**Background**

Schools and training centres teach programming and electronics on small robots that the pupils build themselves. An education supplier wants a two-wheeled teaching robot kit with a camera head that pans and tilts. Pupils solder and screw it together, drop it now and then, and take it apart again. The supplier sells spare parts singly.

**Goals**

- Drive on flat floors and tables at 0.15 m/s or more.
- Turn the head 80° to each side and raise it 35° from level.
- Carry 0.1 kg of pupils' equipment anywhere on top of the head, without going over backwards at a start.
- Follow a dark line, feel a wall that it drives into, and measure distance to 3 m. Sense light and heading.
- Exchange data with a computer by radio and send a live picture.
- Run for 2 hours on a 9 V supply of replaceable cells that any shop sells, single-use or rechargeable.

**Constraints**

- With the head level and straight ahead: at most 155 mm wide, 180 mm long and 155 mm high.
- At most 1.1 kg with cells.
- Programmed in BASIC through a 9-pin D-sub serial cable. Charged by a 12 V adapter with a 5.5 x 2.1 mm plug.
- Indoors, dry, 10 to 35 °C.
- Built with screwdrivers, hexagon keys, pliers and a soldering iron, without wet glue. Each damaged piece must be replaceable alone.
- 200 kits a year. Material, bought parts and making cost at most EUR 400 a kit, with any tooling paid off in the first year.
- We are a small firm that prints, turns, mills, routes and assembles. Suppliers nearby cast, mould, bend, laser-cut, stamp and etch.

---

**What the classroom asks for**

I size for the limits: 1.1 kg of robot plus 0.1 kg on the head, so 11.8 N on the floor. The hard cases are a start with the load on a raised head, a pupil holding the wheels, and the tilt drive running against its stop. Every plate must come off again with the brief's hand tools.

**Flat sheet instead of moulds**

The cost aim decides the structure. It needs 17 different plates. At an assumed EUR 4,000 a mould that is EUR 68,000, or EUR 340 a kit in the first year. Bent aluminium needs no moulds, but it would put a conductor 9 mm under the pupils' solder joints. I rout the plates from PVC sheet, which costs no tool and lets us cut one spare at a time.

Edge screws set the thickness. A 2.5 mm screw in 5 mm sheet leaves 1.25 mm on each side; 3 mm sheet would leave 0.25 mm. Strength is no issue in driving; drops are to be tested. The whole weight at the middle of the 86.5 mm wheelbase bends the deck with 255 N mm. Even a section cut down to 70 x 3.5 mm sees only 1.8 MPa. The cheeks, servo mounts, holders and link post stand in housings 1.5 mm deep, which locate them while the screws go in. Only the tilt link is 3 mm thick.

**Two driven wheels and a nose that slides sideways**

Each wheel sits directly on a hobby servo that turns endlessly. A separate motor, gearbox and driver would be three things to mount and wire; the servo brings them in one case with lugs. At 315°/s (5.5 rad/s) a 72 mm wheel gives 0.20 m/s. Accelerating 1.2 kg at 1.5 m/s² takes 1.8 N, or 0.032 N m a wheel, against 0.13 N m in steady use and 0.4 N m at stall.

The nose could run on a castor. With a 40 mm wheel and 15 mm trail, it would swing forward on reversing and reach 121.5 mm ahead of the drive axle, 12 mm beyond the bumper. A 40 mm omni wheel stays where it is. It runs on a 10 mm sleeve between two cheeks. An M8 bolt clamps the sleeve against a nut sunk in the left cheek, so the wheel stays free however tight the bolt is.

**Cells, and a nose that stays down**

A 9 V block of about 0.5 Ah would last half an hour at the 1 A that I estimate with everything moving. Six AA cells fit under the deck, centred 44 mm ahead of the axle, where they hold the nose down.

With 0.1 kg on the middle of the raised head I estimate that the nose lifts at 1.8 m/s², so the control program limits starts to 1.5 m/s². With the load on a rear corner of the raised and turned head, 89 mm behind the axle, I estimate 1.3 m/s², so the limit must come down below that. As a backstop, the servo mounts' rear corners reach down to 5 mm above the floor and touch it at about 9° of lift.

**The pan servo sets the height**

A standard servo hangs in the roof. Its lug and the case below it take 29.2 mm. Struts 32.5 mm high leave 3.3 mm over the deck, and the main board ends 3 mm ahead of the case. The turntable is screwed to the servo's horn, and the servo's own bush is the only bearing. Taking the head and turntable as 0.22 kg at 44 mm radius and the load as 0.1 kg at 83 mm, on a rear corner of the raised lid, the inertia is 0.0011 kg m². Reaching 5.5 rad/s in 0.1 s takes 0.06 N m of the 0.13 available.

**A head hinged like a lid**

The head turns on two screws in the turntable's edges, 22.5 mm behind the pan axis. With 0.1 kg on the lid's front edge, 58.5 mm from the hinge, the moment is 0.057 N m. The head itself, estimated at 160 g with a 29 mm lever, adds 0.046. That makes 0.103 N m.

A mini servo on the hinge gives 0.087 N m in steady use, which is too little. A standard servo would do, but it adds 24 g at the top of the robot. So the mini servo lies inside the head and works through an 8 mm crank and a 17 mm link, which multiply its torque by at least 1.85, to 0.16 N m. The face rests on the turntable when level, and the heel of the servo's holder stops the head at 40°. Stalled there, the servo gives 0.26 x 2.6 = 0.68 N m, or about 100 N on the heel, 7 mm from the hinge. Whether the hinge screws and the holder bear that has to be worked out.

**Touch, line and distance**

The bumper slides on two brass bushes and works two microswitches. They switch after 0.5 mm. After 1.5 mm the board's front posts take the knock, before the plungers bottom.

Three reflex sensors sit 16 mm ahead of the axle and 10 mm above the floor. Further forward they would hang under the cells, which must come out downwards. The ultrasonic ranger and the camera look through the face.

**Boards, power and heat**

The main board takes leaded parts for hand soldering, and the BASIC controller, compass and radio as bought modules. The serial socket's board locks are soldered in to take the cable's pull.

With both wheels held the servos draw about 2 A. A linear 6 V regulator would turn 3 V x 2 A = 6 W into heat, so I use a step-down type. It shares a 2 mm aluminium plate with the 5 V regulator. At an estimated 22 K/W uncovered, 1.4 W in running gives 66 °C in a 35 °C room; 2.5 W with the wheels held gives 90 °C. That burns fingers, so a slotted cover stands over the plate and the regulators, 1.5 mm above them. It is printed from polycarbonate, since PVC would soften, and a board screw holds its foot. The left strut, two electrolytics and the terminals close its open sides and leave no gap wider than 7 mm.

The step-down regulator's coil, diode and divider, the head board's own 5 V regulator and camera switch, the resistors for charging and for the LEDs, the diodes at the battery terminals and all fuses but the battery's are missed: the model doesn't have them. Their places on the boards have to be worked out, with the coil and its diode close to their regulator and away from the compass.

**Leads past two moving axes**

The head's eight cores run in a slack loop round the roof's rear edge, clipped at both ends. Drive and line-sensor leads rise through a window in the deck, battery leads through a slot of their own. The pan, tilt and head plugs open to the rear, where a hand reaches them on the finished robot.

**Building and servicing**

Posts, struts, servo mounts, cheeks and cell holder go on the deck first. The omni wheel, line sensor, main board with the regulators' cover, bumper and wheels follow. The roof comes next with its servo, then the turntable. The head goes on with its left side open, so that the link can be screwed to its post, and the left side closes it. The cells go in last, from below, so that nothing is live during the work. Pupils may also loosen the holder's leads with the cells in, and a fuse on the board would then protect nothing. So a resettable fuse sits in the red lead, against the holder.

**Check against the brief**

- Speed: met with fresh cells, 0.20 m/s unloaded and about 0.18 m/s at the torque of a start; to be tested with nearly empty ones, when the servos get less than 6 V.
- Head: met, 90° to each side and 40° up; the slack of the cable loop is to be tested at both ends.
- Load on the head: torque met at the lid's front edge. Going over backwards is to be tested with the lower start limit, above all with the load on a rear corner of the turned head.
- Line, touch, light, heading, radio and picture: provided, to be tested. The camera is made for 9 V but gets 7.2 V from rechargeable cells; unless its maker allows that, the head board needs a step-up converter. The line sensor's short lead over the axle calls for slow running, about 50 mm/s by estimate. The bumper misses obstacles lower than 58 mm.
- Distance: the ranger is rated to 6 m; to be tested in the head.
- Running time: 2.3 Ah rechargeable cells at 1 A give 2.3 hours, to be tested. Alkaline cells are estimated at 1.2 hours in constant motion, which misses; they reach 2 hours if the robot moves half the time. Six C cells would last, but don't fit between the nose wheel and the servo mounts, add about 0.25 kg and break the mass limit: does the buyer accept 1.2 hours from single-use cells?
- Size: met, 140 x 160 x 140 mm, the last two over the camera's aerial.
- Mass: budget 850 g. Solid sheet may bring it to about 970 g, and rechargeable cells to about 1.01 kg, still inside 1.1 kg; to be weighed.
- Serial cable and charger: both sockets are fitted; charging is to be tested. A bulky plug hood may touch the right strut, so the kit must specify a slim one. Charging works only after a jumper is moved, which protects single-use cells. Left there, it would also let single-use cells be charged, which can burst; the parked jumper therefore closes the logic supply, so that the robot only runs with charging off. Single-use cells are still charged if the adapter is plugged in before the jumper is moved back; the kit's instructions must warn of that. A warning doesn't prevent it, so this stays open: before release the charging circuit needs a lock-out for single-use cells.
- Indoor use at 10 to 35 °C, and drops: to be tested. The regulators' plate gets too hot to touch, above all when the wheels are held. The slotted cover keeps fingers off it and the regulators; how much hotter they then run, and how warm the cover itself gets, has to be worked out. Each K/W that it adds costs 2.5 K with the wheels held. The fuse at the holder can pass 100 °C once it has tripped; whether its sleeve keeps fingers and the holder from harm is to be tested.
- Tools, glue and spares: met, but how often the screw threads in the PVC can be undone is to be tested. Only the two cable clips stick, by their own pads. The infrared emitters' sleeves are shrunk on with the soldering iron's heat.
- Cost: not costed; parts, material and making must be added up against the EUR 400 before release. Routed sheet without tooling, hobby servos and bought modules serve it.
- Open weak spot: the pan servo's plain bush carries the whole head. If wear or drops loosen it, the turntable needs a bearing of its own. No axis has a brake, and the wheels have no encoders; the brief asks for neither.

Please release no kits before the missing parts have their places on the boards, charging locks out single-use cells, the heat under the cover is worked out and the cost is added up. Without the coil and diode the servos have no supply, without its resistor the charging current has no limit, and the cover has to guard pupils against burns.

design.py (build123d, millimetres) builds the pieces and their assembly, and ends with product, the parts list, where each made piece names the folder of its shop programs. Its other words: bodies: what moves as one, the first standing still; joins: how the copies of a body hold; joints: a tree, each at 0 in the pose drawn; holds_by: the pair that keeps a setting, or hand, or load; stops: copies that meet at the end of a range; loops: pins that close a linkage; followers: pushed along until they touch; rolls: how it runs on the floor; cables: drawn only; order: each copy with the way it comes from, and how far; show: about six seconds of the product at work; along: threaded on before the wire is fixed; yearly: how many are made in a year; spec: the ratings, loads, sizes and flows of such a product; drives: what moves each axis; tools: tool points with their payload. Part 1 of 3:

FILE: design.py
"""Teaching robot with pan and tilt camera head. The nose points to -x, the robot's left is -y."""

import math
from functools import cache

from build123d import *


SHEET = 5  # yellow PVC
LEAD_IN = 0.4
UP = (Align.CENTER, Align.CENTER, Align.MIN)
DOWN = (Align.CENTER, Align.CENTER, Align.MAX)
SIDES = (-1, 1)  # left, right

PAN_ANGLE = 35
TILT_ANGLE = 13
OMNI_ANGLE = 37
PAN_TRAVEL = 90  # to each side
TILT_TRAVEL = 40  # up from level

# Screw holes
SCREW_CLEAR, SCREW_SINK = 2.7, 5.0  # countersunk plate screw 2.5
PILOT, PILOT_DEPTH = 2.0, 8  # screws of 2.5
M3_CLEAR, M3_SINK = 3.2, 6.7
BUMPER_PILOT = 2.3  # tapping screw 2.9
SMALL_PILOT, SMALL_CLEAR = 1.6, 2.2  # screws of 2
BLIND_DEPTH = 4.5

# Housings, which locate a plate by its edge; they run on past its ends to clear its square corners
HOUSING, HOUSING_PLAY, HOUSING_OVER, HOUSING_R = 1.5, 0.2, 1.2, 1.6

# Standard hobby servo, 25-tooth spline; z = 0 under its lugs
SERVO_L, SERVO_W, SERVO_UP, SERVO_DOWN = 40.4, 20, 10, 26.7
SERVO_AXIS = 10.1  # from the nearer end
SERVO_MID = SERVO_AXIS - SERVO_L / 2
LUGS_L, LUG_T, LUG_HOLE, LUG_WASHER = 54.5, 2.5, 4.4, 0.5
LUG_HOLES = [(SERVO_MID + i * 49.5 / 2, j * 5) for i in SIDES for j in SIDES]
COLLAR_D, COLLAR_TOP = 13, 11.6
SPLINE_D, SPLINE_TEETH, SPLINE_TOP = 5.9, 25, 15.4
GROMMET_Z, GROMMET_L = 4 - SERVO_DOWN, 2
WINDOW_L, WINDOW_W, WINDOW_R = SERVO_L + 0.5, SERVO_W + 0.5, 1.6

# Round horn, in the servo's frame
HORN_D, HORN_HUB = 21, 8.3
HORN_LOW, HORN_TOP, HORN_SEAT = 15.5, 18, 17.2
HORN_HOLES = [(7.5 * math.cos(math.radians(a)), 7.5 * math.sin(math.radians(a))) for a in (0, 90, 180, 270)]

# Drive wheels
WIDTH = 140
TYRE_D, TYRE_CORD = 72, 3.5
AXLE_Z = TYRE_D / 2
WHEEL_D, WHEEL_BORE = 70.5, 10
GROOVE_D, GROOVE_W = TYRE_D - 2 * TYRE_CORD, 3.5

# Deck, x from the drive axle
DECK_LOW = 53.5
DECK_TOP = DECK_LOW + SHEET
DECK_HALF = 64
NOSE_CORNER, NOSE_TIP = -96.5, -106
TAIL_CORNER, TAIL_TIP = 36.5, 46
BAY_HALF, BAY_Y, BAY_R = 33, 56, 2  # wheel bays
# x, y, length, width
SIDE_SLOT = (-76, -46, 11, 4.5)
CABLE_SLOTS = [(3, 0, 24, 22), (-1, -35.5, 8, 8)]  # leads of drives and line sensor; of the battery

# Servo mounts, x and z from the drive axle
MOUNT_OUT = WIDTH / 2 - SHEET - HORN_TOP
MOUNT_Y = MOUNT_OUT - SHEET / 2
MOUNT_FRONT, MOUNT_REAR, MOUNT_LOW, MOUNT_HIGH = -18.5, 39.5, -14, DECK_LOW - AXLE_Z
MOUNT_SCREWS = (0, 36)
MOUNT_NOTCH_L, MOUNT_NOTCH_W = 2.5, 5
MOUNT_TENON = 30  # from the front edge to here
SKID_ROOT, SKID_LOW, SKID_R = 22, 5 - AXLE_Z, 4  # the rear corner ends 5 above the floor, and meets it when the nose is 9 degrees up

# Omni wheel and cheeks
OMNI_X, OMNI_D, OMNI_BORE, OMNI_HUB_D, OMNI_HUB_L = -86.5, 40, 10.15, 13, 26.6
ROLLER_AXIS, ROLLER_L, ROLLER_ROW, ROLLER_PIN = 13.6, 18.4, 7, 2
EAR_T, EAR_R, EAR_GAP, OMNI_WEB = 2, 3.7, 0.2, 2.6
WASHER_T = 1
AXLE_SLEEVE, SLEEVE_L, SLEEVE_CLEAR = 10, 35, 10.2  # the wheel runs on it; it is clamped between the bolt's head and nut, at 3 N m
CHEEK_IN, CHEEK_R, CHEEK_HALF = 14.5, 9.5, 14.5
CHEEK_HIGH = DECK_LOW - OMNI_D / 2
CHEEK_SCREWS = (-8, 8)
BOLT_D, BOLT_CLEAR = 8, 8.2
NUT_FLATS, NUT_T, NUT_PLAY, NUT_CORNER = 13, 4, 0.2, 1.1  # thin nut ISO 4035 M8 in the left cheek

# Bumper
BUMPER_CORNER, BUMPER_TIP = -99, -109.5
BUMPER_END, BUMPER_KNEE = 2.5, 55
BUMPER_SCREWS = [(-102, s * 23) for s in SIDES]
BUMPER_TRAVEL = 1.5  # then the two front posts of the board take the knock
GUIDE_D, GUIDE_BORE, GUIDE_L, GUIDE_PLAY = 4, 3.1, SHEET + 0.3, 0.2  # it slides on two bushes that its screws clamp

# Struts, x from the drive axle and z from the deck
STRUT_Y, STRUT_HIGH = 60, 32.5
STRUT_TOE, STRUT_HEEL, STRUT_NECK, STRUT_TAIL = -71, -32.5, -13, 28
STRUT_CREST, STRUT_BELLY, STRUT_CHIN = (-45, 19.3), (-4, 17), (25.5, 28.2)
STRUT_SCREWS = (-53, -39)

# Roof and turntable, from the pan axis
PAN_X = 6
ROOF_LOW = DECK_TOP + STRUT_HIGH
ROOF_HALF, ROOF_END, ROOF_MID = 64.5, 26, 36.5
ROOF_SCREWS = [(0, s * STRUT_Y) for s in SIDES]
ROOF_PILOTS = [(y, x) for x, y in LUG_HOLES]
PAN_SERVO_Z = ROOF_LOW - LUG_T
TABLE_TOP = PAN_SERVO_Z + HORN_LOW
TABLE_HALF, TABLE_END, TABLE_MID = 62, 26, 34.5
TABLE_BORE = HORN_HUB + 0.3
RELIEF_D, RELIEF_DEPTH = 28, 1.5  # clears the servo's collar
HORN_TURN = 12
TABLE_PILOTS = [tuple(Vector(p).rotate(Axis.Z, HORN_TURN))[:2] for p in HORN_HOLES]

# Head, level, from the pan axis on top of the turntable
PIVOT_X, PIVOT_Z, PIVOT_DEPTH = 22.5, -SHEET / 2, 10
PIVOT_PROUD = 1.5
HEEL_R = 2  # the sides' rear corner clears the roof at full tilt
HEAD_IN = TABLE_HALF + 0.3
HEAD_HIGH, HEAD_END, HEAD_BOW = 25, 27, 3.5
FACE_BACK = SHEET - HEAD_END
LID_HALF, LID_END, LID_MID = 68.5, 28, 36
LID_SCREWS = (-15, 15)
LID_RECESS_AT, LID_RECESS, LID_RECESS_DEPTH = (-2, 0), (34, 56, 4), 2.5  # length, width, corner radius; in the underside, it lightens the robot's highest plate
EYE_Z = 11
CAN_Y, CAN_D, CAN_L, CAN_HOLE = 11.5, 16, 12.5, 16.6
CELL_Z, CELL_HOLE = 4.4, 5.2
LAMPS = [(-28.5 + i * 3.5, EYE_Z + j * 3.5) for i in SIDES for j in SIDES]
LAMP_HOLE = 5.2
LENS_Y, LENS_D, LENS_HOLE = -47.5, 13.5, 14
SLOT_Y, SLOT_Z, SLOT_L, SLOT_W = 31, 13, 9.8, 2.9
RANGER_SCREWS = [(s * 18.9, EYE_Z - s * 7.3) for s in SIDES]
RANGER_CLEAR = 2.4
RANGER_L, RANGER_W, RANGER_GAP, STACK_GAP = 43.4, 20, 3, 6
RANGER_PIN_Z = 18

# Camera and its holder
CAMERA_W, CAMERA_DEEP, CAMERA_GAP, CAMERA_THREAD = 20, 16, 0.4, 6
CAMERA_BACK = FACE_BACK + CAMERA_GAP + CAMERA_DEEP
CAMERA_SCREWS = (-6.5, 6.5)
CAMERA_HOLDER_LOW, CAMERA_HOLDER_SCREWS = 7, (-5, 5)
AERIAL = [(CAMERA_BACK, LENS_Y, 4), (6, LENS_Y, 4), (8, LENS_Y, 22.5), (35, -44, 23), (43, -57, 34)]  # clear of the way to the link's screw

# Mini tilt servo, its holder and the linkage
MINI_L, MINI_W, MINI_UP, MINI_DOWN, MINI_AXIS = 29.8, 12, 7, 21, 6.5
MINI_LUG_L, MINI_LUG_W, MINI_LUG_HOLE = 5, 7.6, 2.7
MINI_COLLAR_TOP, MINI_SPLINE_D, MINI_TEETH, MINI_SPLINE_TOP = 9, 4.8, 21, 12
MINI_REAR = FACE_BACK + 0.2 + MINI_L
MINI_Y = SLOT_Y + LUG_T / 2
CRANK_X, CRANK_R, CRANK_T, CRANK_TOP, CRANK_SEAT = MINI_REAR - MINI_AXIS, 8, 3, 14.5, 12.8
TILT_STOP = [tuple(Vector(x, SHEET / 2).rotate(Axis.Z, TILT_TRAVEL) + Vector(PIVOT_X, PIVOT_Z))[:2] for x in (4.5, 9)]  # lies on the turntable at full tilt
TILT_HOLDER_FRONT, TILT_HOLDER_REAR, TILT_HOLDER_LOW = MINI_REAR + 0.2, TILT_STOP[1][0], 8
TILT_HOLDER_SCREWS = (13.5, 22.5)
LINK_L, LINK_W, LINK_T, LINK_BORE, LINK_PLAY = 17, 6.6, 3, 3.1, 0.15
BUSH_D, BUSH_BORE, BUSH_L, BUSH_FLANGE, BUSH_FLANGE_T = 3, 2.1, LINK_T + 2 * LINK_PLAY, 4.5, 0.4  # the link runs on two bushes that its screws clamp
POST_X, POST_Z, POST_R, POST_HALF, POST_FOOT = 21.5, 13, 4, 8, 8
POST_Y = MINI_Y - CRANK_TOP + SHEET / 2
POST_SCREWS = (-4, 4)

# Clips at both ends of the head's slack loop
CLIP_L, CLIP_W, CLIP_T, CORE = 10, 14, 1, 1.1
HEAD_CLIP, DECK_CLIP = (23, 5), (24, 15)

# Battery holder: three rows of two AA cells
HOLDER_X, HOLDER_L, HOLDER_W, HOLDER_H = -44, 108, 47, 14.5
HOLDER_FLOOR, HOLDER_END, HOLDER_LIP = 1.3, 1.8, 11.5
AA_D, AA_L, AA_PITCH, AA_BUTTON = 14.3, 50.3, 15, 0.6
AA_BAY = 14.7  # takes the largest AA cell of IEC 60086
AA_Z = HOLDER_FLOOR + AA_BAY / 2
HOLDER_SCREWS = (-27, 27)
FUSE_L, FUSE_W, FUSE_T, FUSE_Y, FUSE_Z = 9.5, 8, 4, 31.8, 2.5  # resettable and sleeved, in the red lead against the holder

# Circuit boards
PCB = 1.6
BOARD_X, BOARD_L, BOARD_W = -52.5, 91, 108
BOARD_POST, POST_FLATS = 10, 5.5
BOARD_LOW = DECK_TOP + BOARD_POST
BOARD_TOP = BOARD_LOW + PCB
BOARD_POSTS = [(BOARD_X + i * (BOARD_L / 2 - 3.9), j * (BOARD_W / 2 - 3.9)) for i in SIDES for j in SIDES]
BUMPER_BACK = BOARD_POSTS[0][0] - POST_FLATS / 2 - BUMPER_TRAVEL
LINE_X, LINE_L, LINE_W, LINE_POST, LINE_POST_Y = -8.5, 26, 39, 35, 15.5
HEAD_BOARD_Y, HEAD_BOARD_Z = (-36.5, 22.2), (0.6, 22)
HEAD_BOARD_NOTCH = (12, 3.3)
RANGER_X = FACE_BACK + RANGER_GAP
HEAD_BOARD_X = RANGER_X + PCB + STACK_GAP

# Leaded parts: z = 0 on the board, pins in the order of their numbers
PITCH = 2.54
THIN, THICK, LEAD_PLAY, LEAD_DOWN = 0.6, 0.9, 0.3, 2.6


def row(count, pitch=PITCH, x=0, y=0):
    return [(x + (k - (count - 1) / 2) * pitch, y) for k in range(count)]


def column(count, pitch=PITCH, x=0, y=0):
    return [(x, y + along) for along, _ in row(count, pitch)]


def dual_row(count, across):
    return row(count // 2, y=-across / 2) + row(count // 2, y=across / 2)[::-1]


DIP_PINS, CONTROLLER_PINS = dual_row(16, 7.62), dual_row(24, 15.24)
DE9_PINS = row(5, 2.77, y=-10.5) + row(4, 2.77, y=-7.7)
DE9_LOCKS, DE9_LOCK_HOLE = row(2, 25, y=-9.1), 3.2  # the DE-9's two board locks are soldered in, and take the pull of the cable
JACK_PINS, JACK_FRONT, JACK_TAB = [(0, 0), (0, -6), (4.7, -3)], 13.7, 2.4
POST_SIDE, POST_LEAD = 0.64, 0.7  # square pins of headers, in holes of 1.0; the keyed headers take 1.2
SWITCH_PINS = row(3, 4, y=-1.6) + row(3, 4, y=1.6)
COMPASS_PINS = column(9, x=14.5)
RADIO_PINS = row(9, x=-6)
SPARE_PINS = column(3, x=-PITCH / 2) + column(3, x=PITCH / 2)
BUMP_PINS = column(3, 8, x=8.4)
RESISTOR_PINS, BUZZER_PINS = row(2, 3 * PITCH), row(2, 7.6)
TO220_TAB, TO220_HOLE, TO220_LEG = 1.3, 13, 4  # hole from the foot of the body
FRONT_PINS = tuple(column(3)[::-1])  # marked face or lens seen from the front: pin 1 is the left one, at +y
STAGGERED_PINS = tuple((1.2 if k % 2 else -1.2, y) for k, (_, y) in enumerate(column(5, 1.7)[::-1]))  # TO-220-5, likewise
TUBE_Y, TUBE_Z, TUBE_L, TUBE_D = 31, 8.4, 22, 6.5  # the tubes are cut alike, to end behind the bumper even when it is pressed in
LED_D, LED_L, LED_BEND, HEADLAMP_Z = 5, 8.6, 2, 7.4
SINK_X, SINK_Y, SINK_L, SINK_W, SINK_T, SINK_R = -26.5, -43.2, 19, 21.5, 2, 1.5
COVER_FRONT, COVER_REAR, COVER_LEFT, COVER_RIGHT = -41.2, -16.3, -54, -30.7  # over the heat sink and both regulators
COVER_T, COVER_HIGH, COVER_POST = 1.2, 9.2, 2  # the screw in this one of the board's posts holds its foot
COVER_FOOT_END, COVER_FOOT_W = -8, 7.3
HEADER_W, HEADER_WALL, HEADER_HIGH, HEADER_FLOOR, PIN_TOP = 5.8, 0.9, 11.7, 3.2, 10.7  # keyed headers and plugs: Molex KK 254
PLUG_L, PLUG_W, ANGLED_LEG = 12.8, 4.8, 1.6
PLUG_TOP = HEADER_FLOOR + PLUG_L
BUMP_Y, BUMP_Z, BUMP_PROUD = 31.5, -6.8, 1.9
BUMP_FRONT = BUMPER_BACK + BUMP_PROUD
BUMP_STROKE, BUMP_PRELOAD = 2, 0.3  # it switches at 0.8; the bumper holds it at 0.3 and presses it to 1.8
SWITCH_TRAVEL = 3.5

# reference: pins, lead, x, y, turn
ON_MAIN = {
    "A1": (CONTROLLER_PINS, THIN, -39.5, 20, -90),
    "A2": (COMPASS_PINS, POST_LEAD, -62.5, -21.5, 0),
    "A3": (RADIO_PINS, POST_LEAD, -40, 51.8, 0),
    "U1": (DIP_PINS, THIN, -34, -11.5, 90),
    "U2": (DIP_PINS, THIN, -66, 23.5, 0),
    "U3": (FRONT_PINS, THICK, -39.5, -37.8, 0),
    "U4": (STAGGERED_PINS, THICK, -39.5, -48.6, 0),
    "U5": (FRONT_PINS, THIN, -92.5, 3, 0),
    "Q1": (column(3), THICK, -24, -7, 0),
    "J1": (DE9_PINS, THIN, -75.3, BOARD_W / 2, 0),
    "J2": (JACK_PINS, JACK_TAB, -81, JACK_FRONT - BOARD_W / 2 - 0.5, 0),
    "J3": (column(2, 2 * PITCH), THICK, -12, -40.8, 0),
    "J4": (column(2, 2 * PITCH), THICK, -12, -30.4, 0),
    "J5": (row(5), POST_LEAD, -80, 1, 90),
    "J6": (row(3), THICK, -13.5, -9.5, -90),
    "J7": (row(3), THICK, -13.5, 11.9, -90),
    "J8": (row(3), THICK, -11, 20.5, -90),  # J8, J9 and J11 lie under the board and open to the rear
    "J9": (row(3), THICK, -11, 28.8, -90),
    "J10": (row(5), THICK, -13.5, 1.2, -90),
    "J11": (row(5), THICK, -11, 39.7, -90),
    "J12": (row(2), THICK, -11.5, -16.4, -90),
    "J13": (row(2), THICK, -11.5, -22.1, -90),
    "J14": (column(3), POST_LEAD, -53, -51, -90),
    "J15": (column(3), POST_LEAD, -54, 9.5, -90),
    "J16": (column(3), POST_LEAD, -54, 13, -90),
    "J17": (column(3), POST_LEAD, -68, 35, -90),
    "J18": ([(0, 0)], THICK, -53, 43, 0),
    "J19": (column(3), POST_LEAD, -60.7, -38.5, 90),
    "J20": (column(3), POST_LEAD, -42.5, -22, 180),
    "J21": (column(3), POST_LEAD, -24, 2.5, 90),
    "J22": (column(3), POST_LEAD, -24, 30, 0),
    "J23": (SPARE_PINS, POST_LEAD, -51.8, 3, 0),
    "SW1": (SWITCH_PINS, THICK, -65, -48.5, 0),
    "SW2": (BUMP_PINS, THICK, BUMP_FRONT, -BUMP_Y, 0),
    "SW3": (BUMP_PINS, THICK, BUMP_FRONT, BUMP_Y, 0),
    "SW4": (column(2), THIN, -55.5, 3, 0),
    "D1": (column(2), THIN, -80.8, -TUBE_Y, 0),
    "D2": (column(2), THIN, -80.8, TUBE_Y, 0),
    "D3": (column(2), THIN, -84, -22.5, 0),
    "D4": (column(2), THIN, -84, 22.5, 0),
    "R1": (column(2), THIN, -93, -42.6, 0),
    "R2": (column(2), THIN, -93, 42.6, 0),
    "R3": (RESISTOR_PINS, THIN, -81.9, -37.3, 0),
    "R4": (RESISTOR_PINS, THIN, -81.9, 37.3, 0),
    "R11": (RESISTOR_PINS, THIN, -79.5, 15.5, 90),
    "R12": (RESISTOR_PINS, THIN, -70, 13.5, 0),
    "BZ1": (BUZZER_PINS, THIN, -25, 41.3, 0),
    "C1": (column(2), THIN, -45.3, -48.2, 0),
    "C2": (column(2), THIN, -45.3, -40.6, 0),
    "C3": (column(2), THIN, -15.2, 41, 0),
    "C4": (row(2), THIN, -94, -37, 0),
    "C5": (row(2), THIN, -94, 37, 0),
    "C6": (row(2), THIN, -73.8, 31, 0),
    "C7": (row(2), THIN, -61, 15.5, 0),
    "C8": (row(2), THIN, -52.75, -40.5, 90),
    "C9": (row(2), THIN, -29.5, -25, 0),
    "C10": (row(2), THIN, -19, -17, 180),
    "C11": (row(2), THIN, -27, 30, 90),
}
ON_HEAD = {
    "J1": (row(5), THICK, 4.5, 10.5, 0),
    "J2": (row(2), THICK, -20, 9.5, 90),
    "J3": (row(5), POST_LEAD, 0, RANGER_PIN_Z, 180),  # the SRF08 hangs upside down here, its light cell low, so its 5 V pin is on the robot's right
    **{f"D{k + 1}": (column(2), THIN, x, y, 0) for k, (x, y) in enumerate(LAMPS)},
}
REFLEX_PINS = column(2, x=-2.75) + column(2, x=2.75)[::-1]
REFLEX_CLIPS, REFLEX_CLIP_HOLE = column(2, 3.8), 2.5  # the TCRT5000 seats with two clips and a peg through the board
REFLEX_PEG, REFLEX_PEG_HOLE = (4.65, -2.45), 1
ON_LINE = {
    "J1": (row(5), THICK, 9.5, 0, -90),
    **{f"U{k + 1}": (REFLEX_PINS, THIN, -7.5, y, 0) for k, (_, y) in enumerate(column(3, 8))},
}
REGULATOR_SCREWS = [(ON_MAIN[r][2] + TO220_LEG + TO220_HOLE, ON_MAIN[r][3]) for r in ("U3", "U4")]
SINK_HOLES = [(x - SINK_X, y - SINK_Y) for x, y in REGULATOR_SCREWS]

DECK_SINKS_ABOVE = [(x, s * MOUNT_Y) for s in SIDES for x in MOUNT_SCREWS] + [(OMNI_X + x, s * (CHEEK_IN + SHEET / 2)) for s in SIDES for x in CHEEK_SCREWS]
DECK_SINKS_BELOW = [(x, s * STRUT_Y) for s in SIDES for x in STRUT_SCREWS]
DECK_LINE_HOLES = [(LINE_X, s * LINE_POST_Y) for s in SIDES]
DECK_PILOTS = [(HOLDER_X, y) for y in HOLDER_SCREWS]
TABLE_SINKS = [(POST_X + x, POST_Y) for x in POST_SCREWS]
LID_SINKS = [(x, s * (HEAD_IN + SHEET / 2)) for s in SIDES for x in LID_SCREWS] + [(CAMERA_BACK + SHEET / 2, LENS_Y + y) for y in CAMERA_HOLDER_SCREWS] + [(x, MINI_Y + SHEET / 2) for x in TILT_HOLDER_SCREWS]
SIDE_SINK = (SHEET / 2 - HEAD_END, HEAD_HIGH / 2)

# Housings: x, y, length and turn of the edge that each takes
DECK_HOUSINGS = [h for s in SIDES for h in ((OMNI_X, s * (CHEEK_IN + SHEET / 2), 2 * CHEEK_HALF, 0), ((MOUNT_FRONT + MOUNT_TENON) / 2, s * MOUNT_Y, MOUNT_TENON - MOUNT_FRONT, 0))]
LID_HOUSINGS = [(CAMERA_BACK + SHEET / 2, LENS_Y, CAMERA_W, 90), ((TILT_HOLDER_FRONT + TILT_HOLDER_REAR) / 2, MINI_Y + SHEET / 2, TILT_HOLDER_REAR - TILT_HOLDER_FRONT, 0)]
TABLE_HOUSINGS = [(POST_X, POST_Y, 2 * POST_HALF, 0)]

# Pilot holes in the plates' edges: x, y, the way in, diameter, depth
STRUT_EDGE = [(x, 0, (0, 1, 0), PILOT, PILOT_DEPTH) for x in STRUT_SCREWS] + [(PAN_X, STRUT_HIGH, (0, -1, 0), PILOT, PILOT_DEPTH)]
CHEEK_EDGE = [(x, CHEEK_HIGH + HOUSING, (0, -1, 0), PILOT, PILOT_DEPTH + HOUSING) for x in CHEEK_SCREWS]
MOUNT_EDGE = [(x, MOUNT_HIGH + rise, (0, -1, 0), PILOT, PILOT_DEPTH + rise) for x, rise in zip(MOUNT_SCREWS, (HOUSING, 0))]
TABLE_EDGE = [(PIVOT_X, s * TABLE_HALF, (0, -s, 0), SMALL_PILOT, PIVOT_DEPTH) for s in SIDES]
FACE_EDGE = [(s * HEAD_IN, HEAD_HIGH / 2, (-s, 0, 0), PILOT, PILOT_DEPTH - 1) for s in SIDES]
SIDE_EDGE = [(x, HEAD_HIGH, (0, -1, 0), PILOT, PILOT_DEPTH) for x in LID_SCREWS]
CAMERA_HOLDER_EDGE = [(x, HEAD_HIGH + HOUSING, (0, -1, 0), PILOT, PILOT_DEPTH + HOUSING) for x in CAMERA_HOLDER_SCREWS]
TILT_HOLDER_EDGE = [(x, HEAD_HIGH + HOUSING, (0, -1, 0), PILOT, PILOT_DEPTH + HOUSING) for x in TILT_HOLDER_SCREWS]
POST_EDGE = [(x, -HOUSING, (0, 1, 0), PILOT, PILOT_DEPTH + HOUSING) for x in POST_SCREWS]


# Features that many pieces share

def holes(points, d, z=SHEET, depth=None):
    with Locations(*[(x, y, z) for x, y in points]):
        Hole(d / 2, depth)


def countersinks(points, d=SCREW_CLEAR, sink=SCREW_SINK, below=False):
    with Locations(*[Location((x, y, 0 if below else SHEET), (180 * below, 0, 0)) for x, y in points]):
        CounterSinkHole(d / 2, sink / 2, counter_sink_angle=90)


def edge_pilots(pilots):
    for x, y, way, d, depth in pilots:
        with Locations(Plane((x, y, SHEET / 2), z_dir=way)):
            Cylinder(d / 2, depth, align=UP, mode=Mode.SUBTRACT)


def openings(plate, face, least):
    """The edges of the openings in a plate's upper (-1) or lower (0) face that are wider than least."""
    wires = plate.faces().filter_by(Plane.XY).sort_by(Axis.Z)[face].inner_wires()
    return [e for w in wires if min(w.bounding_box().size.X, w.bounding_box().size.Y) > least for e in w.edges()]


def housing(x, y, length, turn):
    with BuildSketch() as outline:
        with Locations((x, y)):
            RectangleRounded(length + 2 * HOUSING_OVER, SHEET + HOUSING_PLAY, HOUSING_R, rotation=turn)
    return outline.sketch


def housings(plate, places, face):
    """Cuts them in a plate's upper (-1) or lower (0) face, with a lead-in."""
    for place in places:
        extrude(housing(*place).moved(Pos(0, 0, SHEET - HOUSING if face else 0)), amount=HOUSING, mode=Mode.SUBTRACT)
    chamfer(openings(plate, face, SHEET), LEAD_IN)


def bowed(half, end, mid):
    """Outline of roof, turntable and lid: straight ends, bowed front and back."""
    with BuildSketch() as outline:
        with BuildLine():
            for s in SIDES:
                ThreePointArc((s * end, -half), (s * mid, 0), (s * end, half))
                Line((-end, s * half), (end, s * half))
        make_face()
    return outline.sketch


def block(x, y, z, length, width, height, mode=Mode.ADD):
    with Locations((x, y, z)):
        Box(length, width, height, align=UP, mode=mode)


def rod(start, way, d, length, mode=Mode.ADD):
    with Locations(Plane(start, z_dir=way)):
        Cylinder(d / 2, length, align=UP, mode=mode)


def leads(pins, top, d=THIN, low=-LEAD_DOWN, mode=Mode.ADD):
    with Locations(*[(x, y, low) for x, y in pins]):
        Cylinder(d / 2, top - low, align=UP, mode=mode)


def posts(pins, top, low=-LEAD_DOWN):
    with Locations(*[(x, y, low) for x, y in pins]):
        Box(POST_SIDE, POST_SIDE, top - low, align=UP)


def pin_places(part, points=None):
    """Where a part's pins, or other points of it, lie on its board."""
    pins, _, x, y, turn = part
    return [tuple(Vector(p).rotate(Axis.Z, turn) + Vector(x, y))[:2] for p in points or pins]


# Routed plates: flat, from z = 0 to the sheet's thickness

@cache
def make_deck():
    with BuildPart() as deck:
        with BuildSketch() as outline:
            with BuildLine():
                ThreePointArc((NOSE_CORNER, -DECK_HALF), (NOSE_TIP, 0), (NOSE_CORNER, DECK_HALF))
                ThreePointArc((TAIL_CORNER, -DECK_HALF), (TAIL_TIP, 0), (TAIL_CORNER, DECK_HALF))
                for s in SIDES:
                    Line((NOSE_CORNER, s * DECK_HALF), (TAIL_CORNER, s * DECK_HALF))
            make_face()
            with Locations((0, -DECK_HALF), (0, DECK_HALF)):
                RectangleRounded(2 * BAY_HALF, 2 * (DECK_HALF - BAY_Y), BAY_R, mode=Mode.SUBTRACT)
        extrude(amount=SHEET)
        housings(deck, DECK_HOUSINGS, 0)
        with BuildSketch():
            for x, y, length, width in (SIDE_SLOT, *CABLE_SLOTS):
                with Locations((x, y)):
                    RectangleRounded(length, width, BAY_R)
        extrude(amount=SHEET, mode=Mode.SUBTRACT)
        countersinks(DECK_SINKS_ABOVE)
        countersinks(DECK_SINKS_BELOW, below=True)
        countersinks(BOARD_POSTS, M3_CLEAR, M3_SINK, below=True)
        holes(DECK_LINE_HOLES, M3_CLEAR)
        holes(DECK_PILOTS, PILOT)
        holes(BUMPER_SCREWS, BUMPER_PILOT)
    return deck.part


@cache
def make_bumper():
    with BuildPart() as bumper:
        with BuildSketch() as outline:
            with BuildLine():
                ThreePointArc((BUMPER_CORNER, -DECK_HALF), (BUMPER_TIP, 0), (BUMPER_CORNER, DECK_HALF))
                Polyline((BUMPER_CORNER, DECK_HALF), (BUMPER_CORNER + BUMPER_END, DECK_HALF), (BUMPER_BACK, BUMPER_KNEE),
                         (BUMPER_BACK, -BUMPER_KNEE), (BUMPER_CORNER + BUMPER_END, -DECK_HALF), (BUMPER_CORNER, -DECK_HALF))
            make_face()
            fillet([v for v in outline.vertices() if abs(abs(v.Y) - BUMPER_KNEE) < 0.01], 10)
            with Locations(*[(x - (BUMPER_TRAVEL + GUIDE_PLAY) / 2, y) for x, y in BUMPER_SCREWS]):
                SlotOverall(GUIDE_D + BUMPER_TRAVEL + GUIDE_PLAY, GUIDE_D + GUIDE_PLAY, mode=Mode.SUBTRACT)
        extrude(amount=SHEET)
    return bumper.part


@cache
def make_strut():
    with BuildPart() as strut:
        with BuildSketch():
            with BuildLine():
                ThreePointArc((STRUT_TOE, 0), STRUT_CREST, (STRUT_NECK, STRUT_HIGH))
                Line((STRUT_NECK, STRUT_HIGH), (STRUT_TAIL, STRUT_HIGH))
                belly = ThreePointArc((STRUT_HEEL, 0), STRUT_BELLY, STRUT_CHIN)
                TangentArc(STRUT_CHIN, (STRUT_TAIL, STRUT_HIGH), tangent=belly % 1)
                Line((STRUT_HEEL, 0), (STRUT_TOE, 0))
            make_face()
        extrude(amount=SHEET, dir=(0, 0, 1))
        edge_pilots(STRUT_EDGE)
    return strut.part


@cache
def make_roof():
    with BuildPart() as roof:
        extrude(bowed(ROOF_HALF, ROOF_END, ROOF_MID), amount=SHEET, dir=(0, 0, 1))
        with BuildSketch():  # seat of the pan servo
            with Locations((0, SERVO_MID)):
                RectangleRounded(WINDOW_W, WINDOW_L, WINDOW_R)
        extrude(amount=SHEET, mode=Mode.SUBTRACT)
        chamfer(openings(roof, 0, SHEET), LEAD_IN)
        holes(ROOF_PILOTS, PILOT)
        countersinks(ROOF_SCREWS)
    return roof.part


def tapered(half, reach, radius):
    """The point where a line from (half, reach) touches the circle about the origin on its +x side."""
    angle = math.atan2(reach, half) - math.copysign(math.acos(radius / math.hypot(half, reach)), reach)
    return radius * math.cos(angle), radius * math.sin(angle)


def cheek(bore):
    x, y = tapered(CHEEK_HALF, CHEEK_HIGH, CHEEK_R)
    with BuildPart() as plate:
        with BuildSketch():
            with BuildLine():
                Polyline((x, y), (CHEEK_HALF, CHEEK_HIGH), (CHEEK_HALF, CHEEK_HIGH + HOUSING), (-CHEEK_HALF, CHEEK_HIGH + HOUSING), (-CHEEK_HALF, CHEEK_HIGH), (-x, y))
                ThreePointArc((-x, y), (0, -CHEEK_R), (x, y))
            make_face()
            Circle(bore / 2, mode=Mode.SUBTRACT)
        extrude(amount=SHEET, dir=(0, 0, 1))
        chamfer(openings(plate, -1, SHEET), LEAD_IN)
        edge_pilots(CHEEK_EDGE)
    return plate.part


@cache
def make_plain_cheek():
    return cheek(SLEEVE_CLEAR)


def nut_seat():
    with BuildSketch() as seat:
        RegularPolygon(NUT_FLATS / 2 + NUT_PLAY, 6, major_radius=False)
        fillet(seat.vertices(), NUT_CORNER)
    return seat.sketch


@cache
def make_nut_cheek():  # the upper face is the inside
    with BuildPart() as plate:
        add(cheek(BOLT_CLEAR))
        extrude(nut_seat().moved(Pos(0, 0, SHEET)), amount=-NUT_T, mode=Mode.SUBTRACT)
    return plate.part


@cache
def make_servo_mount():
    with BuildPart() as mount:
        with BuildSketch() as outline:
            with BuildLine():
                skid = (MOUNT_REAR - SKID_R, SKID_LOW + SKID_R)
                x, y = tapered(skid[0] - SKID_ROOT, MOUNT_LOW - skid[1], SKID_R)
                Polyline((MOUNT_REAR, skid[1]), (MOUNT_REAR, MOUNT_HIGH), (MOUNT_TENON, MOUNT_HIGH), (MOUNT_TENON, MOUNT_HIGH + HOUSING), (MOUNT_FRONT, MOUNT_HIGH + HOUSING),
                         (MOUNT_FRONT, MOUNT_LOW), (SKID_ROOT, MOUNT_LOW), (skid[0] - x, skid[1] + y))
                ThreePointArc((skid[0] - x, skid[1] + y), (skid[0], SKID_LOW), (MOUNT_REAR, skid[1]))
            make_face()
            fillet([v for v in outline.vertices() if abs(v.Y - MOUNT_LOW) < 0.01], 6)
            with Locations((MOUNT_TENON + HOUSING_R, MOUNT_HIGH)):  # lets the shoulder seat
                Circle(HOUSING_R, mode=Mode.SUBTRACT)
            with Locations((-SERVO_MID, 0)):
                RectangleRounded(WINDOW_L, WINDOW_W, WINDOW_R, mode=Mode.SUBTRACT)
            with Locations((-SERVO_MID - WINDOW_L / 2, 0)):  # lets the lead's grommet pass
                RectangleRounded(2 * MOUNT_NOTCH_L, MOUNT_NOTCH_W, WINDOW_R, mode=Mode.SUBTRACT)
        extrude(amount=SHEET, dir=(0, 0, 1))
        holes([(-x, y) for x, y in LUG_HOLES], PILOT)
        edge_pilots(MOUNT_EDGE)
    return mount.part


@cache
def make_wheel():
    with BuildPart() as wheel:  # the upper face bears on the horn
        with BuildSketch(Plane.XZ):
            with Locations(((WHEEL_D + WHEEL_BORE) / 4, SHEET / 2)):
                Rectangle((WHEEL_D - WHEEL_BORE) / 2, SHEET)
            with Locations((WHEEL_D / 2, SHEET / 2)):
                Rectangle(WHEEL_D - GROOVE_D, GROOVE_W, mode=Mode.SUBTRACT)
        revolve(axis=Axis.Z)
        chamfer(openings(wheel, -1, SHEET), LEAD_IN)
        holes(HORN_HOLES, SMALL_PILOT, depth=BLIND_DEPTH)
    return wheel.part


@cache
def make_turntable():
    with BuildPart() as table:
        extrude(bowed(TABLE_HALF, TABLE_END, TABLE_MID), amount=SHEET, dir=(0, 0, 1))
        housings(table, TABLE_HOUSINGS, -1)
        holes([(0, 0)], TABLE_BORE)
        holes([(0, 0)], RELIEF_D, 0, RELIEF_DEPTH)
        holes(TABLE_PILOTS, SMALL_PILOT)
        countersinks(TABLE_SINKS, below=True)
        edge_pilots(TABLE_EDGE)
    return table.part


@cache
def make_face_plate():
    with BuildPart() as plate:  # x across the head, y up; the upper face is the inside
        with BuildSketch():
            Rectangle(2 * HEAD_IN, HEAD_HIGH, align=(Align.CENTER, Align.MIN))
            for points, d in (([(s * CAN_Y, EYE_Z) for s in SIDES], CAN_HOLE), (LAMPS, LAMP_HOLE), ([(0, CELL_Z)], CELL_HOLE), ([(LENS_Y, EYE_Z)], LENS_HOLE)):
                with Locations(*points):
                    Circle(d / 2, mode=Mode.SUBTRACT)
            with Locations((SLOT_Y, SLOT_Z)):  # takes the tilt servo's front lug
                SlotOverall(SLOT_L, SLOT_W, rotation=90, mode=Mode.SUBTRACT)
        extrude(amount=SHEET)
        chamfer(openings(plate, -1, LUG_T), LEAD_IN)
        holes(RANGER_SCREWS, SMALL_PILOT, depth=BLIND_DEPTH)
        edge_pilots(FACE_EDGE)
    return plate.part


@cache
def make_left_side():
    with BuildPart() as side:
        with BuildSketch() as outline:
            with BuildLine():
                for s in SIDES:
                    ThreePointArc((s * HEAD_END, -SHEET), (s * (HEAD_END + HEAD_BOW), (HEAD_HIGH - SHEET) / 2), (s * HEAD_END, HEAD_HIGH))
                for y in (-SHEET, HEAD_HIGH):
                    Line((-HEAD_END, y), (HEAD_END, y))
            make_face()
            fillet(outline.vertices().group_by(Axis.Y)[0].sort_by(Axis.X)[-1], HEEL_R)
        extrude(amount=SHEET, dir=(0, 0, 1))
        countersinks([SIDE_SINK])
        holes([(PIVOT_X, PIVOT_Z)], SMALL_CLEAR)
        edge_pilots(SIDE_EDGE)
    return side.part


@cache
def make_right_side():
    with BuildPart() as side:
        mirror(make_left_side(), about=Plane.XY.offset(SHEET / 2))
    return side.part


@cache
def make_lid():
    with BuildPart() as lid:
        extrude(bowed(LID_HALF, LID_END, LID_MID), amount=SHEET, dir=(0, 0, 1))
        housings(lid, LID_HOUSINGS, 0)
        with BuildSketch(), Locations(LID_RECESS_AT):
            RectangleRounded(*LID_RECESS)
        extrude(amount=LID_RECESS_DEPTH, mode=Mode.SUBTRACT)
        countersinks(LID_SINKS)
    return lid.part


def hanger(*corners):
    """Outline of a holder that hangs from the lid, by its lower corners."""
    with BuildSketch() as outline:
        Polygon(*corners, (corners[-1][0], HEAD_HIGH + HOUSING), (corners[0][0], HEAD_HIGH + HOUSING), align=None)
        fillet([v for v in outline.vertices() if v.Y < HEAD_HIGH], 2)
    return outline.sketch


@cache
def make_camera_holder():
    with BuildPart() as holder:
        extrude(hanger(*[(s * CAMERA_W / 2, CAMERA_HOLDER_LOW) for s in SIDES]), amount=SHEET)
        holes([(x, EYE_Z) for x in CAMERA_SCREWS], SMALL_CLEAR)
        edge_pilots(CAMERA_HOLDER_EDGE)
    return holder.part


@cache
def make_tilt_holder():  # its heel is the upper stop of the tilt
    with BuildPart() as holder:
        extrude(hanger((TILT_HOLDER_FRONT, TILT_HOLDER_LOW), *TILT_STOP), amount=SHEET)
        holes([(MINI_REAR + MINI_LUG_HOLE, SLOT_Z)], SMALL_PILOT)
        edge_pilots(TILT_HOLDER_EDGE)
    return holder.part


@cache
def make_link_post():
    x, y = tapered(POST_HALF, POST_FOOT - POST_Z, POST_R)
    with BuildPart() as post:
        with BuildSketch():
            with BuildLine():
                Polyline((-x, POST_Z + y), (-POST_HALF, POST_FOOT), (-POST_HALF, -HOUSING), (POST_HALF, -HOUSING), (POST_HALF, POST_FOOT), (x, POST_Z + y))
                ThreePointArc((x, POST_Z + y), (0, POST_Z + POST_R), (-x, POST_Z + y))
            make_face()
        extrude(amount=SHEET, dir=(0, 0, 1))
        holes([(0, POST_Z)], SMALL_PILOT)
        edge_pilots(POST_EDGE)
    return post.part


@cache
def make_tilt_link():
    with BuildPart() as link:
        with BuildSketch():
            SlotCenterPoint((LINK_L / 2, 0), (LINK_L, 0), LINK_W)
        extrude(amount=LINK_T)
        holes([(0, 0), (LINK_L, 0)], LINK_BORE)
    return link.part


@cache
def make_heat_sink():  # lies on the board's ground copper, under the grounded tabs of both regulators
    with BuildPart() as sink:
        with BuildSketch():
            RectangleRounded(SINK_L, SINK_W, SINK_R)
        extrude(amount=SINK_T)
        holes(SINK_HOLES, M3_CLEAR)
    return sink.part


@cache
def make_regulator_cover():  # z = 0 on the main board; the left strut, electrolytics and terminals close its open sides
    x, y = (COVER_FRONT + COVER_REAR) / 2, (COVER_LEFT + COVER_RIGHT) / 2
    length, width = COVER_REAR - COVER_FRONT, COVER_RIGHT - COVER_LEFT
    leg, foot_y = COVER_REAR - 0.2, COVER_LEFT + COVER_FOOT_W / 2
    with BuildPart() as cover:
        block(x, y, COVER_HIGH - COVER_T, length, width, COVER_T)
        block(x, COVER_RIGHT - COVER_T / 2, 0, length, COVER_T, COVER_HIGH)
        block(leg + COVER_T / 2, foot_y, 0, COVER_T, COVER_FOOT_W, COVER_HIGH)
        block((leg + COVER_FOOT_END) / 2, foot_y, 0, COVER_FOOT_END - leg, COVER_FOOT_W, COVER_T)
        for along, _ in row(4, 5.5):  # slots for the warm air
            block(x + along, y, COVER_HIGH - COVER_T, 3, 16, COVER_T, Mode.SUBTRACT)
        holes([BOARD_POSTS[COVER_POST]], M3_CLEAR)
    return cover.part


# Bare circuit boards

def lead_holes(parts):
    for lead in sorted({part[1] for part in parts.values()}):
        holes([p for part in parts.values() if part[1] == lead for p in pin_places(part)], lead + LEAD_PLAY, PCB, PCB)


@cache
def make_main_board():
    with BuildPart() as board:
        block(BOARD_X, 0, 0, BOARD_L, BOARD_W, PCB)
        holes(BOARD_POSTS + REGULATOR_SCREWS, M3_CLEAR)
        holes(pin_places(ON_MAIN["J1"], DE9_LOCKS), DE9_LOCK_HOLE)
        lead_holes(ON_MAIN)
    return board.part


@cache
def make_head_board():  # x across the head, y up, parts to the rear
    (left, right), (low, high), (notch_w, notch_top) = HEAD_BOARD_Y, HEAD_BOARD_Z, HEAD_BOARD_NOTCH
    with BuildPart() as board:
        with BuildSketch():
            Polygon((left, low), (right, low), (right, high), (left, high), align=None)
            RectangleRounded(notch_w, 2 * notch_top, 1, mode=Mode.SUBTRACT)  # clears the pan horn
        extrude(amount=PCB)
        holes(RANGER_SCREWS, RANGER_CLEAR)
        lead_holes(ON_HEAD)
    return board.part


@cache
def make_line_board():
    with BuildPart() as board:
        block(0, 0, 0, LINE_L, LINE_W, PCB)
        holes([(0, s * LINE_POST_Y) for s in SIDES], M3_CLEAR)
        for reference in ("U1", "U2", "U3"):
            holes(pin_places(ON_LINE[reference], REFLEX_CLIPS), REFLEX_CLIP_HOLE)
            holes(pin_places(ON_LINE[reference], [REFLEX_PEG]), REFLEX_PEG_HOLE)
        lead_holes(ON_LINE)
    return board.part


# Screws and spacers

def screw(profile, top, recess):
    with BuildPart() as part:
        with BuildSketch(Plane.XZ):
            Polygon(*profile, align=None)
        revolve(axis=Axis.Z)
        for plane in (Plane.XZ, Plane.YZ):  # cross recess
            with BuildSketch(plane):
                Polygon((-recess / 2, top), (-recess / 8, top - recess / 2), (recess / 8, top - recess / 2), (recess / 2, top), align=None)
            extrude(amount=recess / 9, both=True, mode=Mode.SUBTRACT)
    return part.part


@cache
def make_wood_screw(d, length):
    return screw([(0, -length), (0.1, -length), (d / 2, 1.2 * d - length), (d / 2, -d / 2), (d, 0), (0, 0)], 0, 1.1 * d)


@cache
def make_countersunk_screw(length):  # ISO 10642 M3
    with BuildPart() as part:
        with BuildSketch(Plane.XZ):
            Polygon((0, -length), (1.2, -length), (1.5, 0.3 - length), (1.5, 1.5 - M3_SINK / 2), (M3_SINK / 2, 0), (0, 0), align=None)
        revolve(axis=Axis.Z)
        with BuildSketch():
            RegularPolygon(1, 6, major_radius=False)
        extrude(amount=-1.3, mode=Mode.SUBTRACT)
    return part.part


def pan_head(d, length, head, high, tip, point):
    return screw([(0, -length), (tip / 2, -length), (d / 2, point - length), (d / 2, 0), (head / 2, 0), (head / 2, 0.5 * high), (0.44 * head, 0.8 * high), (0.3 * head, high), (0, high)], high, d)


@cache
def make_tapping_screw(d, length):
    return pan_head(d, length, 1.9 * d, 0.83 * d, 0.2 * d, 0.8 * d)


@cache
def make_pan_screw(d, length):  # ISO 7045
    return pan_head(d, length, {2: 4, 3: 5.6}[d], 0.8 * d, 0.76 * d, 0.12 * d)


@cache
def make_axle_bolt():  # ISO 4762 M8 x 40
    with BuildPart() as bolt:
        Cylinder(6.5, 8, align=UP)
        Cylinder(BOLT_D / 2, 40, align=DOWN)
        rims = bolt.edges().filter_by(GeomType.CIRCLE).sort_by(Axis.Z)
        chamfer([rims[0], rims[-1]], 0.6)
        with BuildSketch(Plane.XY.offset(8)):
            RegularPolygon(3, 6, major_radius=False)
        extrude(amount=-4, mode=Mode.SUBTRACT)
    return bolt.part


@cache
def make_axle_nut():  # ISO 4035 M8
    with BuildPart() as nut:
        with BuildSketch():
            RegularPolygon(NUT_FLATS / 2, 6, major_radius=False)
            Circle(BOLT_D / 2, mode=Mode.SUBTRACT)
        extrude(amount=NUT_T)
    return nut.part


@cache
def make_cable_clip():  # sticks on z = 0; the cores run along x under its tongue
    with BuildPart() as clip:
        block(0, 0, 0, CLIP_L, CLIP_W, CLIP_T)
        fillet(clip.edges().filter_by(Axis.Z), 1.5)
        block(0, 0, CLIP_T, CLIP_L - 4, CLIP_W - 2, CORE + CLIP_T)
        block(0, 1.2, CLIP_T, CLIP_L, CLIP_W - 2, CORE, Mode.SUBTRACT)
        block(0, CLIP_W / 2 - 1.5, CLIP_T + CORE / 2, CLIP_L - 4, 1, CORE)  # barb
    return clip.part


@cache
def make_hexagon(length):  # M3 post or nut
    with BuildPart() as post:
        with BuildSketch():
            RegularPolygon(POST_FLATS / 2, 6, major_radius=False, rotation=30)
            Circle(1.5, mode=Mode.SUBTRACT)
        extrude(amount=length)
    return post.part


@cache
def make_sleeve(outer, bore, length):
    with BuildPart() as sleeve:
        Cylinder(outer / 2, length, align=UP)
        Hole(bore / 2)
    return sleeve.part


@cache
def make_link_bush():
    with BuildPart() as bush:
        Cylinder(BUSH_D / 2, BUSH_L, align=UP)
        leads([(0, 0)], BUSH_L + BUSH_FLANGE_T, BUSH_FLANGE, BUSH_L)
        Hole(BUSH_BORE / 2)
    return bush.part


@cache
def make_lock_nut():  # ISO 10511 M2
    with BuildPart() as nut:
        with BuildSketch():
            RegularPolygon(2, 6, major_radius=False)
        extrude(amount=1.6)
        with Locations((0, 0, 1.6)):
            Cone(1.9, 1.6, 0.6, align=UP)
        Hole(1)
    return nut.part


# Servos and horns

def spline_socket(d, teeth, low, top):
    leads([(0, 0)], top, d + 0.06, low, Mode.SUBTRACT)
    with Locations((0, 0, low)):
        with PolarLocations(d / 2, teeth):
            Box(0.08 * d, 1.15 * d / teeth, top - low, align=UP)


def case_seams(x, length, width, heights):
    for z in heights:
        block(x, 0, z, length + 1, width + 1, 0.25, Mode.SUBTRACT)
        block(x, 0, z, length - 0.6, width - 0.6, 0.25)


@cache
def make_servo_case():
    with BuildPart() as case:
        block(SERVO_MID, 0, -SERVO_DOWN, SERVO_L, SERVO_W, SERVO_UP + SERVO_DOWN)
        fillet(case.edges().filter_by(Axis.Z), 1)
        case_seams(SERVO_MID, SERVO_L, SERVO_W, (-2, 7 - SERVO_DOWN))
        with BuildSketch():
            with Locations((SERVO_MID, 0)):
                RectangleRounded(LUGS_L, SERVO_W, 1.6)
            with Locations(*LUG_HOLES):
                Circle(LUG_HOLE / 2, mode=Mode.SUBTRACT)
        extrude(amount=LUG_T)
        leads([(0, 0)], COLLAR_TOP, COLLAR_D, SERVO_UP)
        leads([(-8, 0)], COLLAR_TOP, 10, SERVO_UP)  # gear cover
        holes([(0, 0)], SPLINE_D + 0.4, COLLAR_TOP, 2)
        block(SERVO_AXIS, 0, GROMMET_Z - 1.5, 2 * GROMMET_L, 4.4, 3)
    return case.part


def output_shaft(d, teeth, collar, top, thread):
    with BuildPart() as output:
        leads([(0, 0)], top, d, collar - 2)
        with Locations((0, 0, collar + 0.4)):
            with PolarLocations(d / 2, teeth):
                Box(0.1 * d, 1.3 * d / teeth, top - collar, align=UP, mode=Mode.SUBTRACT)
        holes([(0, 0)], thread, top, top - collar + 1)
    return output.part


@cache
def make_servo_output():
    return output_shaft(SPLINE_D, SPLINE_TEETH, COLLAR_TOP, SPLINE_TOP, 3)


@cache
def make_horn():
    with BuildPart() as horn:
        leads([(0, 0)], HORN_LOW, HORN_HUB, COLLAR_TOP + 0.5)
        leads([(0, 0)], HORN_TOP, HORN_D, HORN_LOW)
        leads([(0, 0)], HORN_TOP + 0.6, WHEEL_BORE - 0.2, HORN_TOP)  # centres the wheel
        spline_socket(SPLINE_D, SPLINE_TEETH, COLLAR_TOP + 0.5, SPLINE_TOP)
        leads([(0, 0)], HORN_TOP + 1, 6.4, HORN_SEAT, Mode.SUBTRACT)
        holes([(0, 0)], M3_CLEAR)
        holes(HORN_HOLES, SMALL_CLEAR)
        with PolarLocations(8, 4, 45):
            Hole(0.6)
    return horn.part


@cache
def make_mini_case():
    mid = MINI_AXIS - MINI_L / 2
    with BuildPart() as case:
        block(mid, 0, -MINI_DOWN, MINI_L, MINI_W, MINI_UP + MINI_DOWN)
        fillet(case.edges().filter_by(Axis.Z), 0.8)
        case_seams(mid, MINI_L, MINI_W, (-2, 6 - MINI_DOWN))
        with BuildSketch():
            with Locations((mid, 0)):
                RectangleRounded(MINI_L + 2 * MINI_LUG_L, MINI_LUG_W, 1)
        extrude(amount=LUG_T)
        holes([(mid + s * (MINI_L / 2 + MINI_LUG_HOLE), 0) for s in SIDES], SMALL_CLEAR)
        leads([(0, 0)], MINI_COLLAR_TOP, MINI_W - 1, MINI_UP)
        holes([(0, 0)], MINI_SPLINE_D + 0.4, MINI_COLLAR_TOP, 2)
        block(MINI_AXIS, 0, 2.5 - MINI_DOWN, 2 * GROMMET_L, 4.4, 3)
    return case.part


@cache
def make_mini_output():
    return output_shaft(MINI_SPLINE_D, MINI_TEETH, MINI_COLLAR_TOP, MINI_SPLINE_TOP, 2)

@cache
def make_crank():
    with BuildPart() as crank:
        leads([(0, 0)], CRANK_TOP, 7.4, MINI_COLLAR_TOP + 0.5)
        with BuildSketch(Plane.XY.offset(CRANK_TOP)):
            SlotCenterPoint((CRANK_R / 2, 0), (CRANK_R, 0), 5.2)
        extrude(amount=-CRANK_T)
        spline_socket(MINI_SPLINE_D, MINI_TEETH, MINI_COLLAR_TOP + 0.5, MINI_SPLINE_TOP)
        leads([(0, 0)], CRANK_TOP, 4.4, CRANK_SEAT, Mode.SUBTRACT)
        holes([(0, 0), (CRANK_R, 0)], SMALL_CLEAR, CRANK_TOP)
    return crank.part


# Tyre and omni wheel

@cache
def make_tyre():
    with BuildPart() as tyre:
        Torus((TYRE_D - TYRE_CORD) / 2, TYRE_CORD / 2)
    return tyre.part


ROLLER_SEATS = [Rot(0, 0, 120 * k + 30 * (1 - s)) * Pos(ROLLER_AXIS, 0, s * ROLLER_ROW) * Rot(90, 0, 0) for s in (1, -1) for k in range(3)]
EAR_IN = ROLLER_L / 2 + EAR_GAP


def barrel(play):
    end = math.sqrt((OMNI_D / 2) ** 2 - (ROLLER_L / 2) ** 2) - ROLLER_AXIS + play
    half = ROLLER_L / 2 + min(play, EAR_GAP)
    with BuildPart() as roller:
        with BuildSketch(Plane.XZ):
            with BuildLine():
                Polyline((end, -half), (0, -half), (0, half), (end, half))
                ThreePointArc((end, half), (OMNI_D / 2 - ROLLER_AXIS + play, 0), (end, -half))
            make_face()
        revolve(axis=Axis.Z)
    return roller.part


@cache
def make_omni_roller():
    with BuildPart() as roller:
        add(barrel(0))
        Hole(ROLLER_PIN / 2 + 0.05)
    return roller.part


@cache
def make_omni_pin():
    with BuildPart() as pin:
        Cylinder(ROLLER_PIN / 2, 2 * (EAR_IN + EAR_T) + 0.4)
        chamfer(pin.edges().filter_by(GeomType.CIRCLE), 0.3)
    return pin.part


@cache
def make_omni_frame():
    root = (EAR_IN + EAR_T) / math.tan(math.radians(60)) - ROLLER_AXIS - 1.5  # where neighbouring ears meet
    with BuildPart() as frame:
        Cylinder(OMNI_D / 2 - 1.2, OMNI_WEB)
        Cylinder(OMNI_HUB_D / 2, OMNI_HUB_L)
        for seat in ROLLER_SEATS:
            s = 1 if seat.position.Z > 0 else -1
            for z in (EAR_IN, -EAR_IN - EAR_T):
                with BuildSketch(Plane(seat).offset(z)):
                    Circle(EAR_R)
                    Polygon((0, -EAR_R), (0, EAR_R), (root, EAR_R), (root, -EAR_R), align=None)
                    Polygon(*[(root, 0), (root, -s * ROLLER_ROW), (EAR_R + 1.5, -s * ROLLER_ROW), (EAR_R - 0.1, 0)][::s], align=None)
                extrude(amount=EAR_T)
            with Locations(Rot(0, 0, math.degrees(math.atan2(seat.position.Y, seat.position.X)) + 60)):  # spoke
                with Locations((8.5, 0, s * (ROLLER_ROW + EAR_R) / 2)):
                    Box(7, EAR_T, ROLLER_ROW + EAR_R)
        Cylinder(OMNI_D / 2 - 0.6, OMNI_HUB_L, mode=Mode.INTERSECT)
        with Locations(*ROLLER_SEATS):
            add(barrel(0.3), mode=Mode.SUBTRACT)
            Cylinder(ROLLER_PIN / 2, 2 * (EAR_IN + EAR_T) + 1, mode=Mode.SUBTRACT)
        Hole(OMNI_BORE / 2)
    return frame.part


# Battery holder: its floor on z = 0, cells along y

AA_ROWS = [(k * AA_PITCH, 1 if k else -1) for k in (-1, 0, 1)]  # x, and the way the plus poles point
HOLDER_IN = HOLDER_L / 2 - HOLDER_END


@cache
def make_battery_tray():
    with BuildPart() as tray:
        block(0, 0, 0, HOLDER_W, HOLDER_L, HOLDER_H)
        fillet(tray.edges().filter_by(Axis.Y).group_by(Axis.Z)[-1], 4.5)
        block(0, 0, HOLDER_LIP, HOLDER_W, 2 * HOLDER_IN, HOLDER_H, Mode.SUBTRACT)
        for x, _ in AA_ROWS:
            rod((x, -HOLDER_IN, AA_Z), (0, 1, 0), AA_BAY, 2 * HOLDER_IN, Mode.SUBTRACT)
            rod((x, -HOLDER_L / 2, AA_Z), (0, 1, 0), 2.6, HOLDER_L, Mode.SUBTRACT)
            for s in SIDES:
                rod((x, s * HOLDER_L / 2, AA_Z), (0, -s, 0), 7.5, 0.7, Mode.SUBTRACT)
        with Locations(*[(0, y, HOLDER_FLOOR) for y in HOLDER_SCREWS]):
            CounterSinkHole(SCREW_CLEAR / 2, SCREW_SINK / 2, counter_sink_angle=90)
        block((HOLDER_W + FUSE_L - 0.5) / 2, FUSE_Y, FUSE_Z, FUSE_L + 0.5, FUSE_W, FUSE_T)  # fuse at the root of the red lead
    return tray.part


@cache
def make_battery_contacts():
    spring = 2 * HOLDER_IN - 2 * AA_L - AA_BUTTON + 0.3
    with BuildPart() as contacts:
        for x, plus in AA_ROWS:
            rod((x, plus * HOLDER_IN, AA_Z), (0, -plus, 0), 6, AA_BUTTON)
            with Locations(Plane((x, -plus * HOLDER_IN, AA_Z), z_dir=(0, plus, 0))):
                Cone(4.5, 2.5, spring, align=UP)
                with Locations((0, 0, 0.5)):
                    Cone(3.8, 2, spring - 0.5, align=UP, mode=Mode.SUBTRACT)
            for s in SIDES:  # eyelets
                rod((x, s * HOLDER_IN, AA_Z), (0, s, 0), 2.6, HOLDER_END - 0.7)
                rod((x, s * (HOLDER_L / 2 - 0.7), AA_Z), (0, s, 0), 4.2, 0.7)
                rod((x, s * HOLDER_L / 2, AA_Z), (0, -s, 0), 2, HOLDER_END - 0.2, Mode.SUBTRACT)
    return contacts.part


@cache
def make_cell():
    with BuildPart() as cell:
        Cylinder(AA_D / 2, AA_L - 1.2, align=UP)
        chamfer(cell.edges().filter_by(GeomType.CIRCLE), 0.4)
        leads([(0, 0)], AA_L, 5.1, AA_L - 1.2)
    return cell.part


# Bought parts on the boards

DE9_W, DE9_H = 30.8, 12.5


def d_shape(wide, high, y):
    with BuildSketch(Plane.XZ.offset(-y)) as shape:
        with Locations((0, DE9_H / 2)):
            Trapezoid(wide, high, 80, rotation=180)
        fillet(shape.vertices(), 2.2)
    return shape.sketch
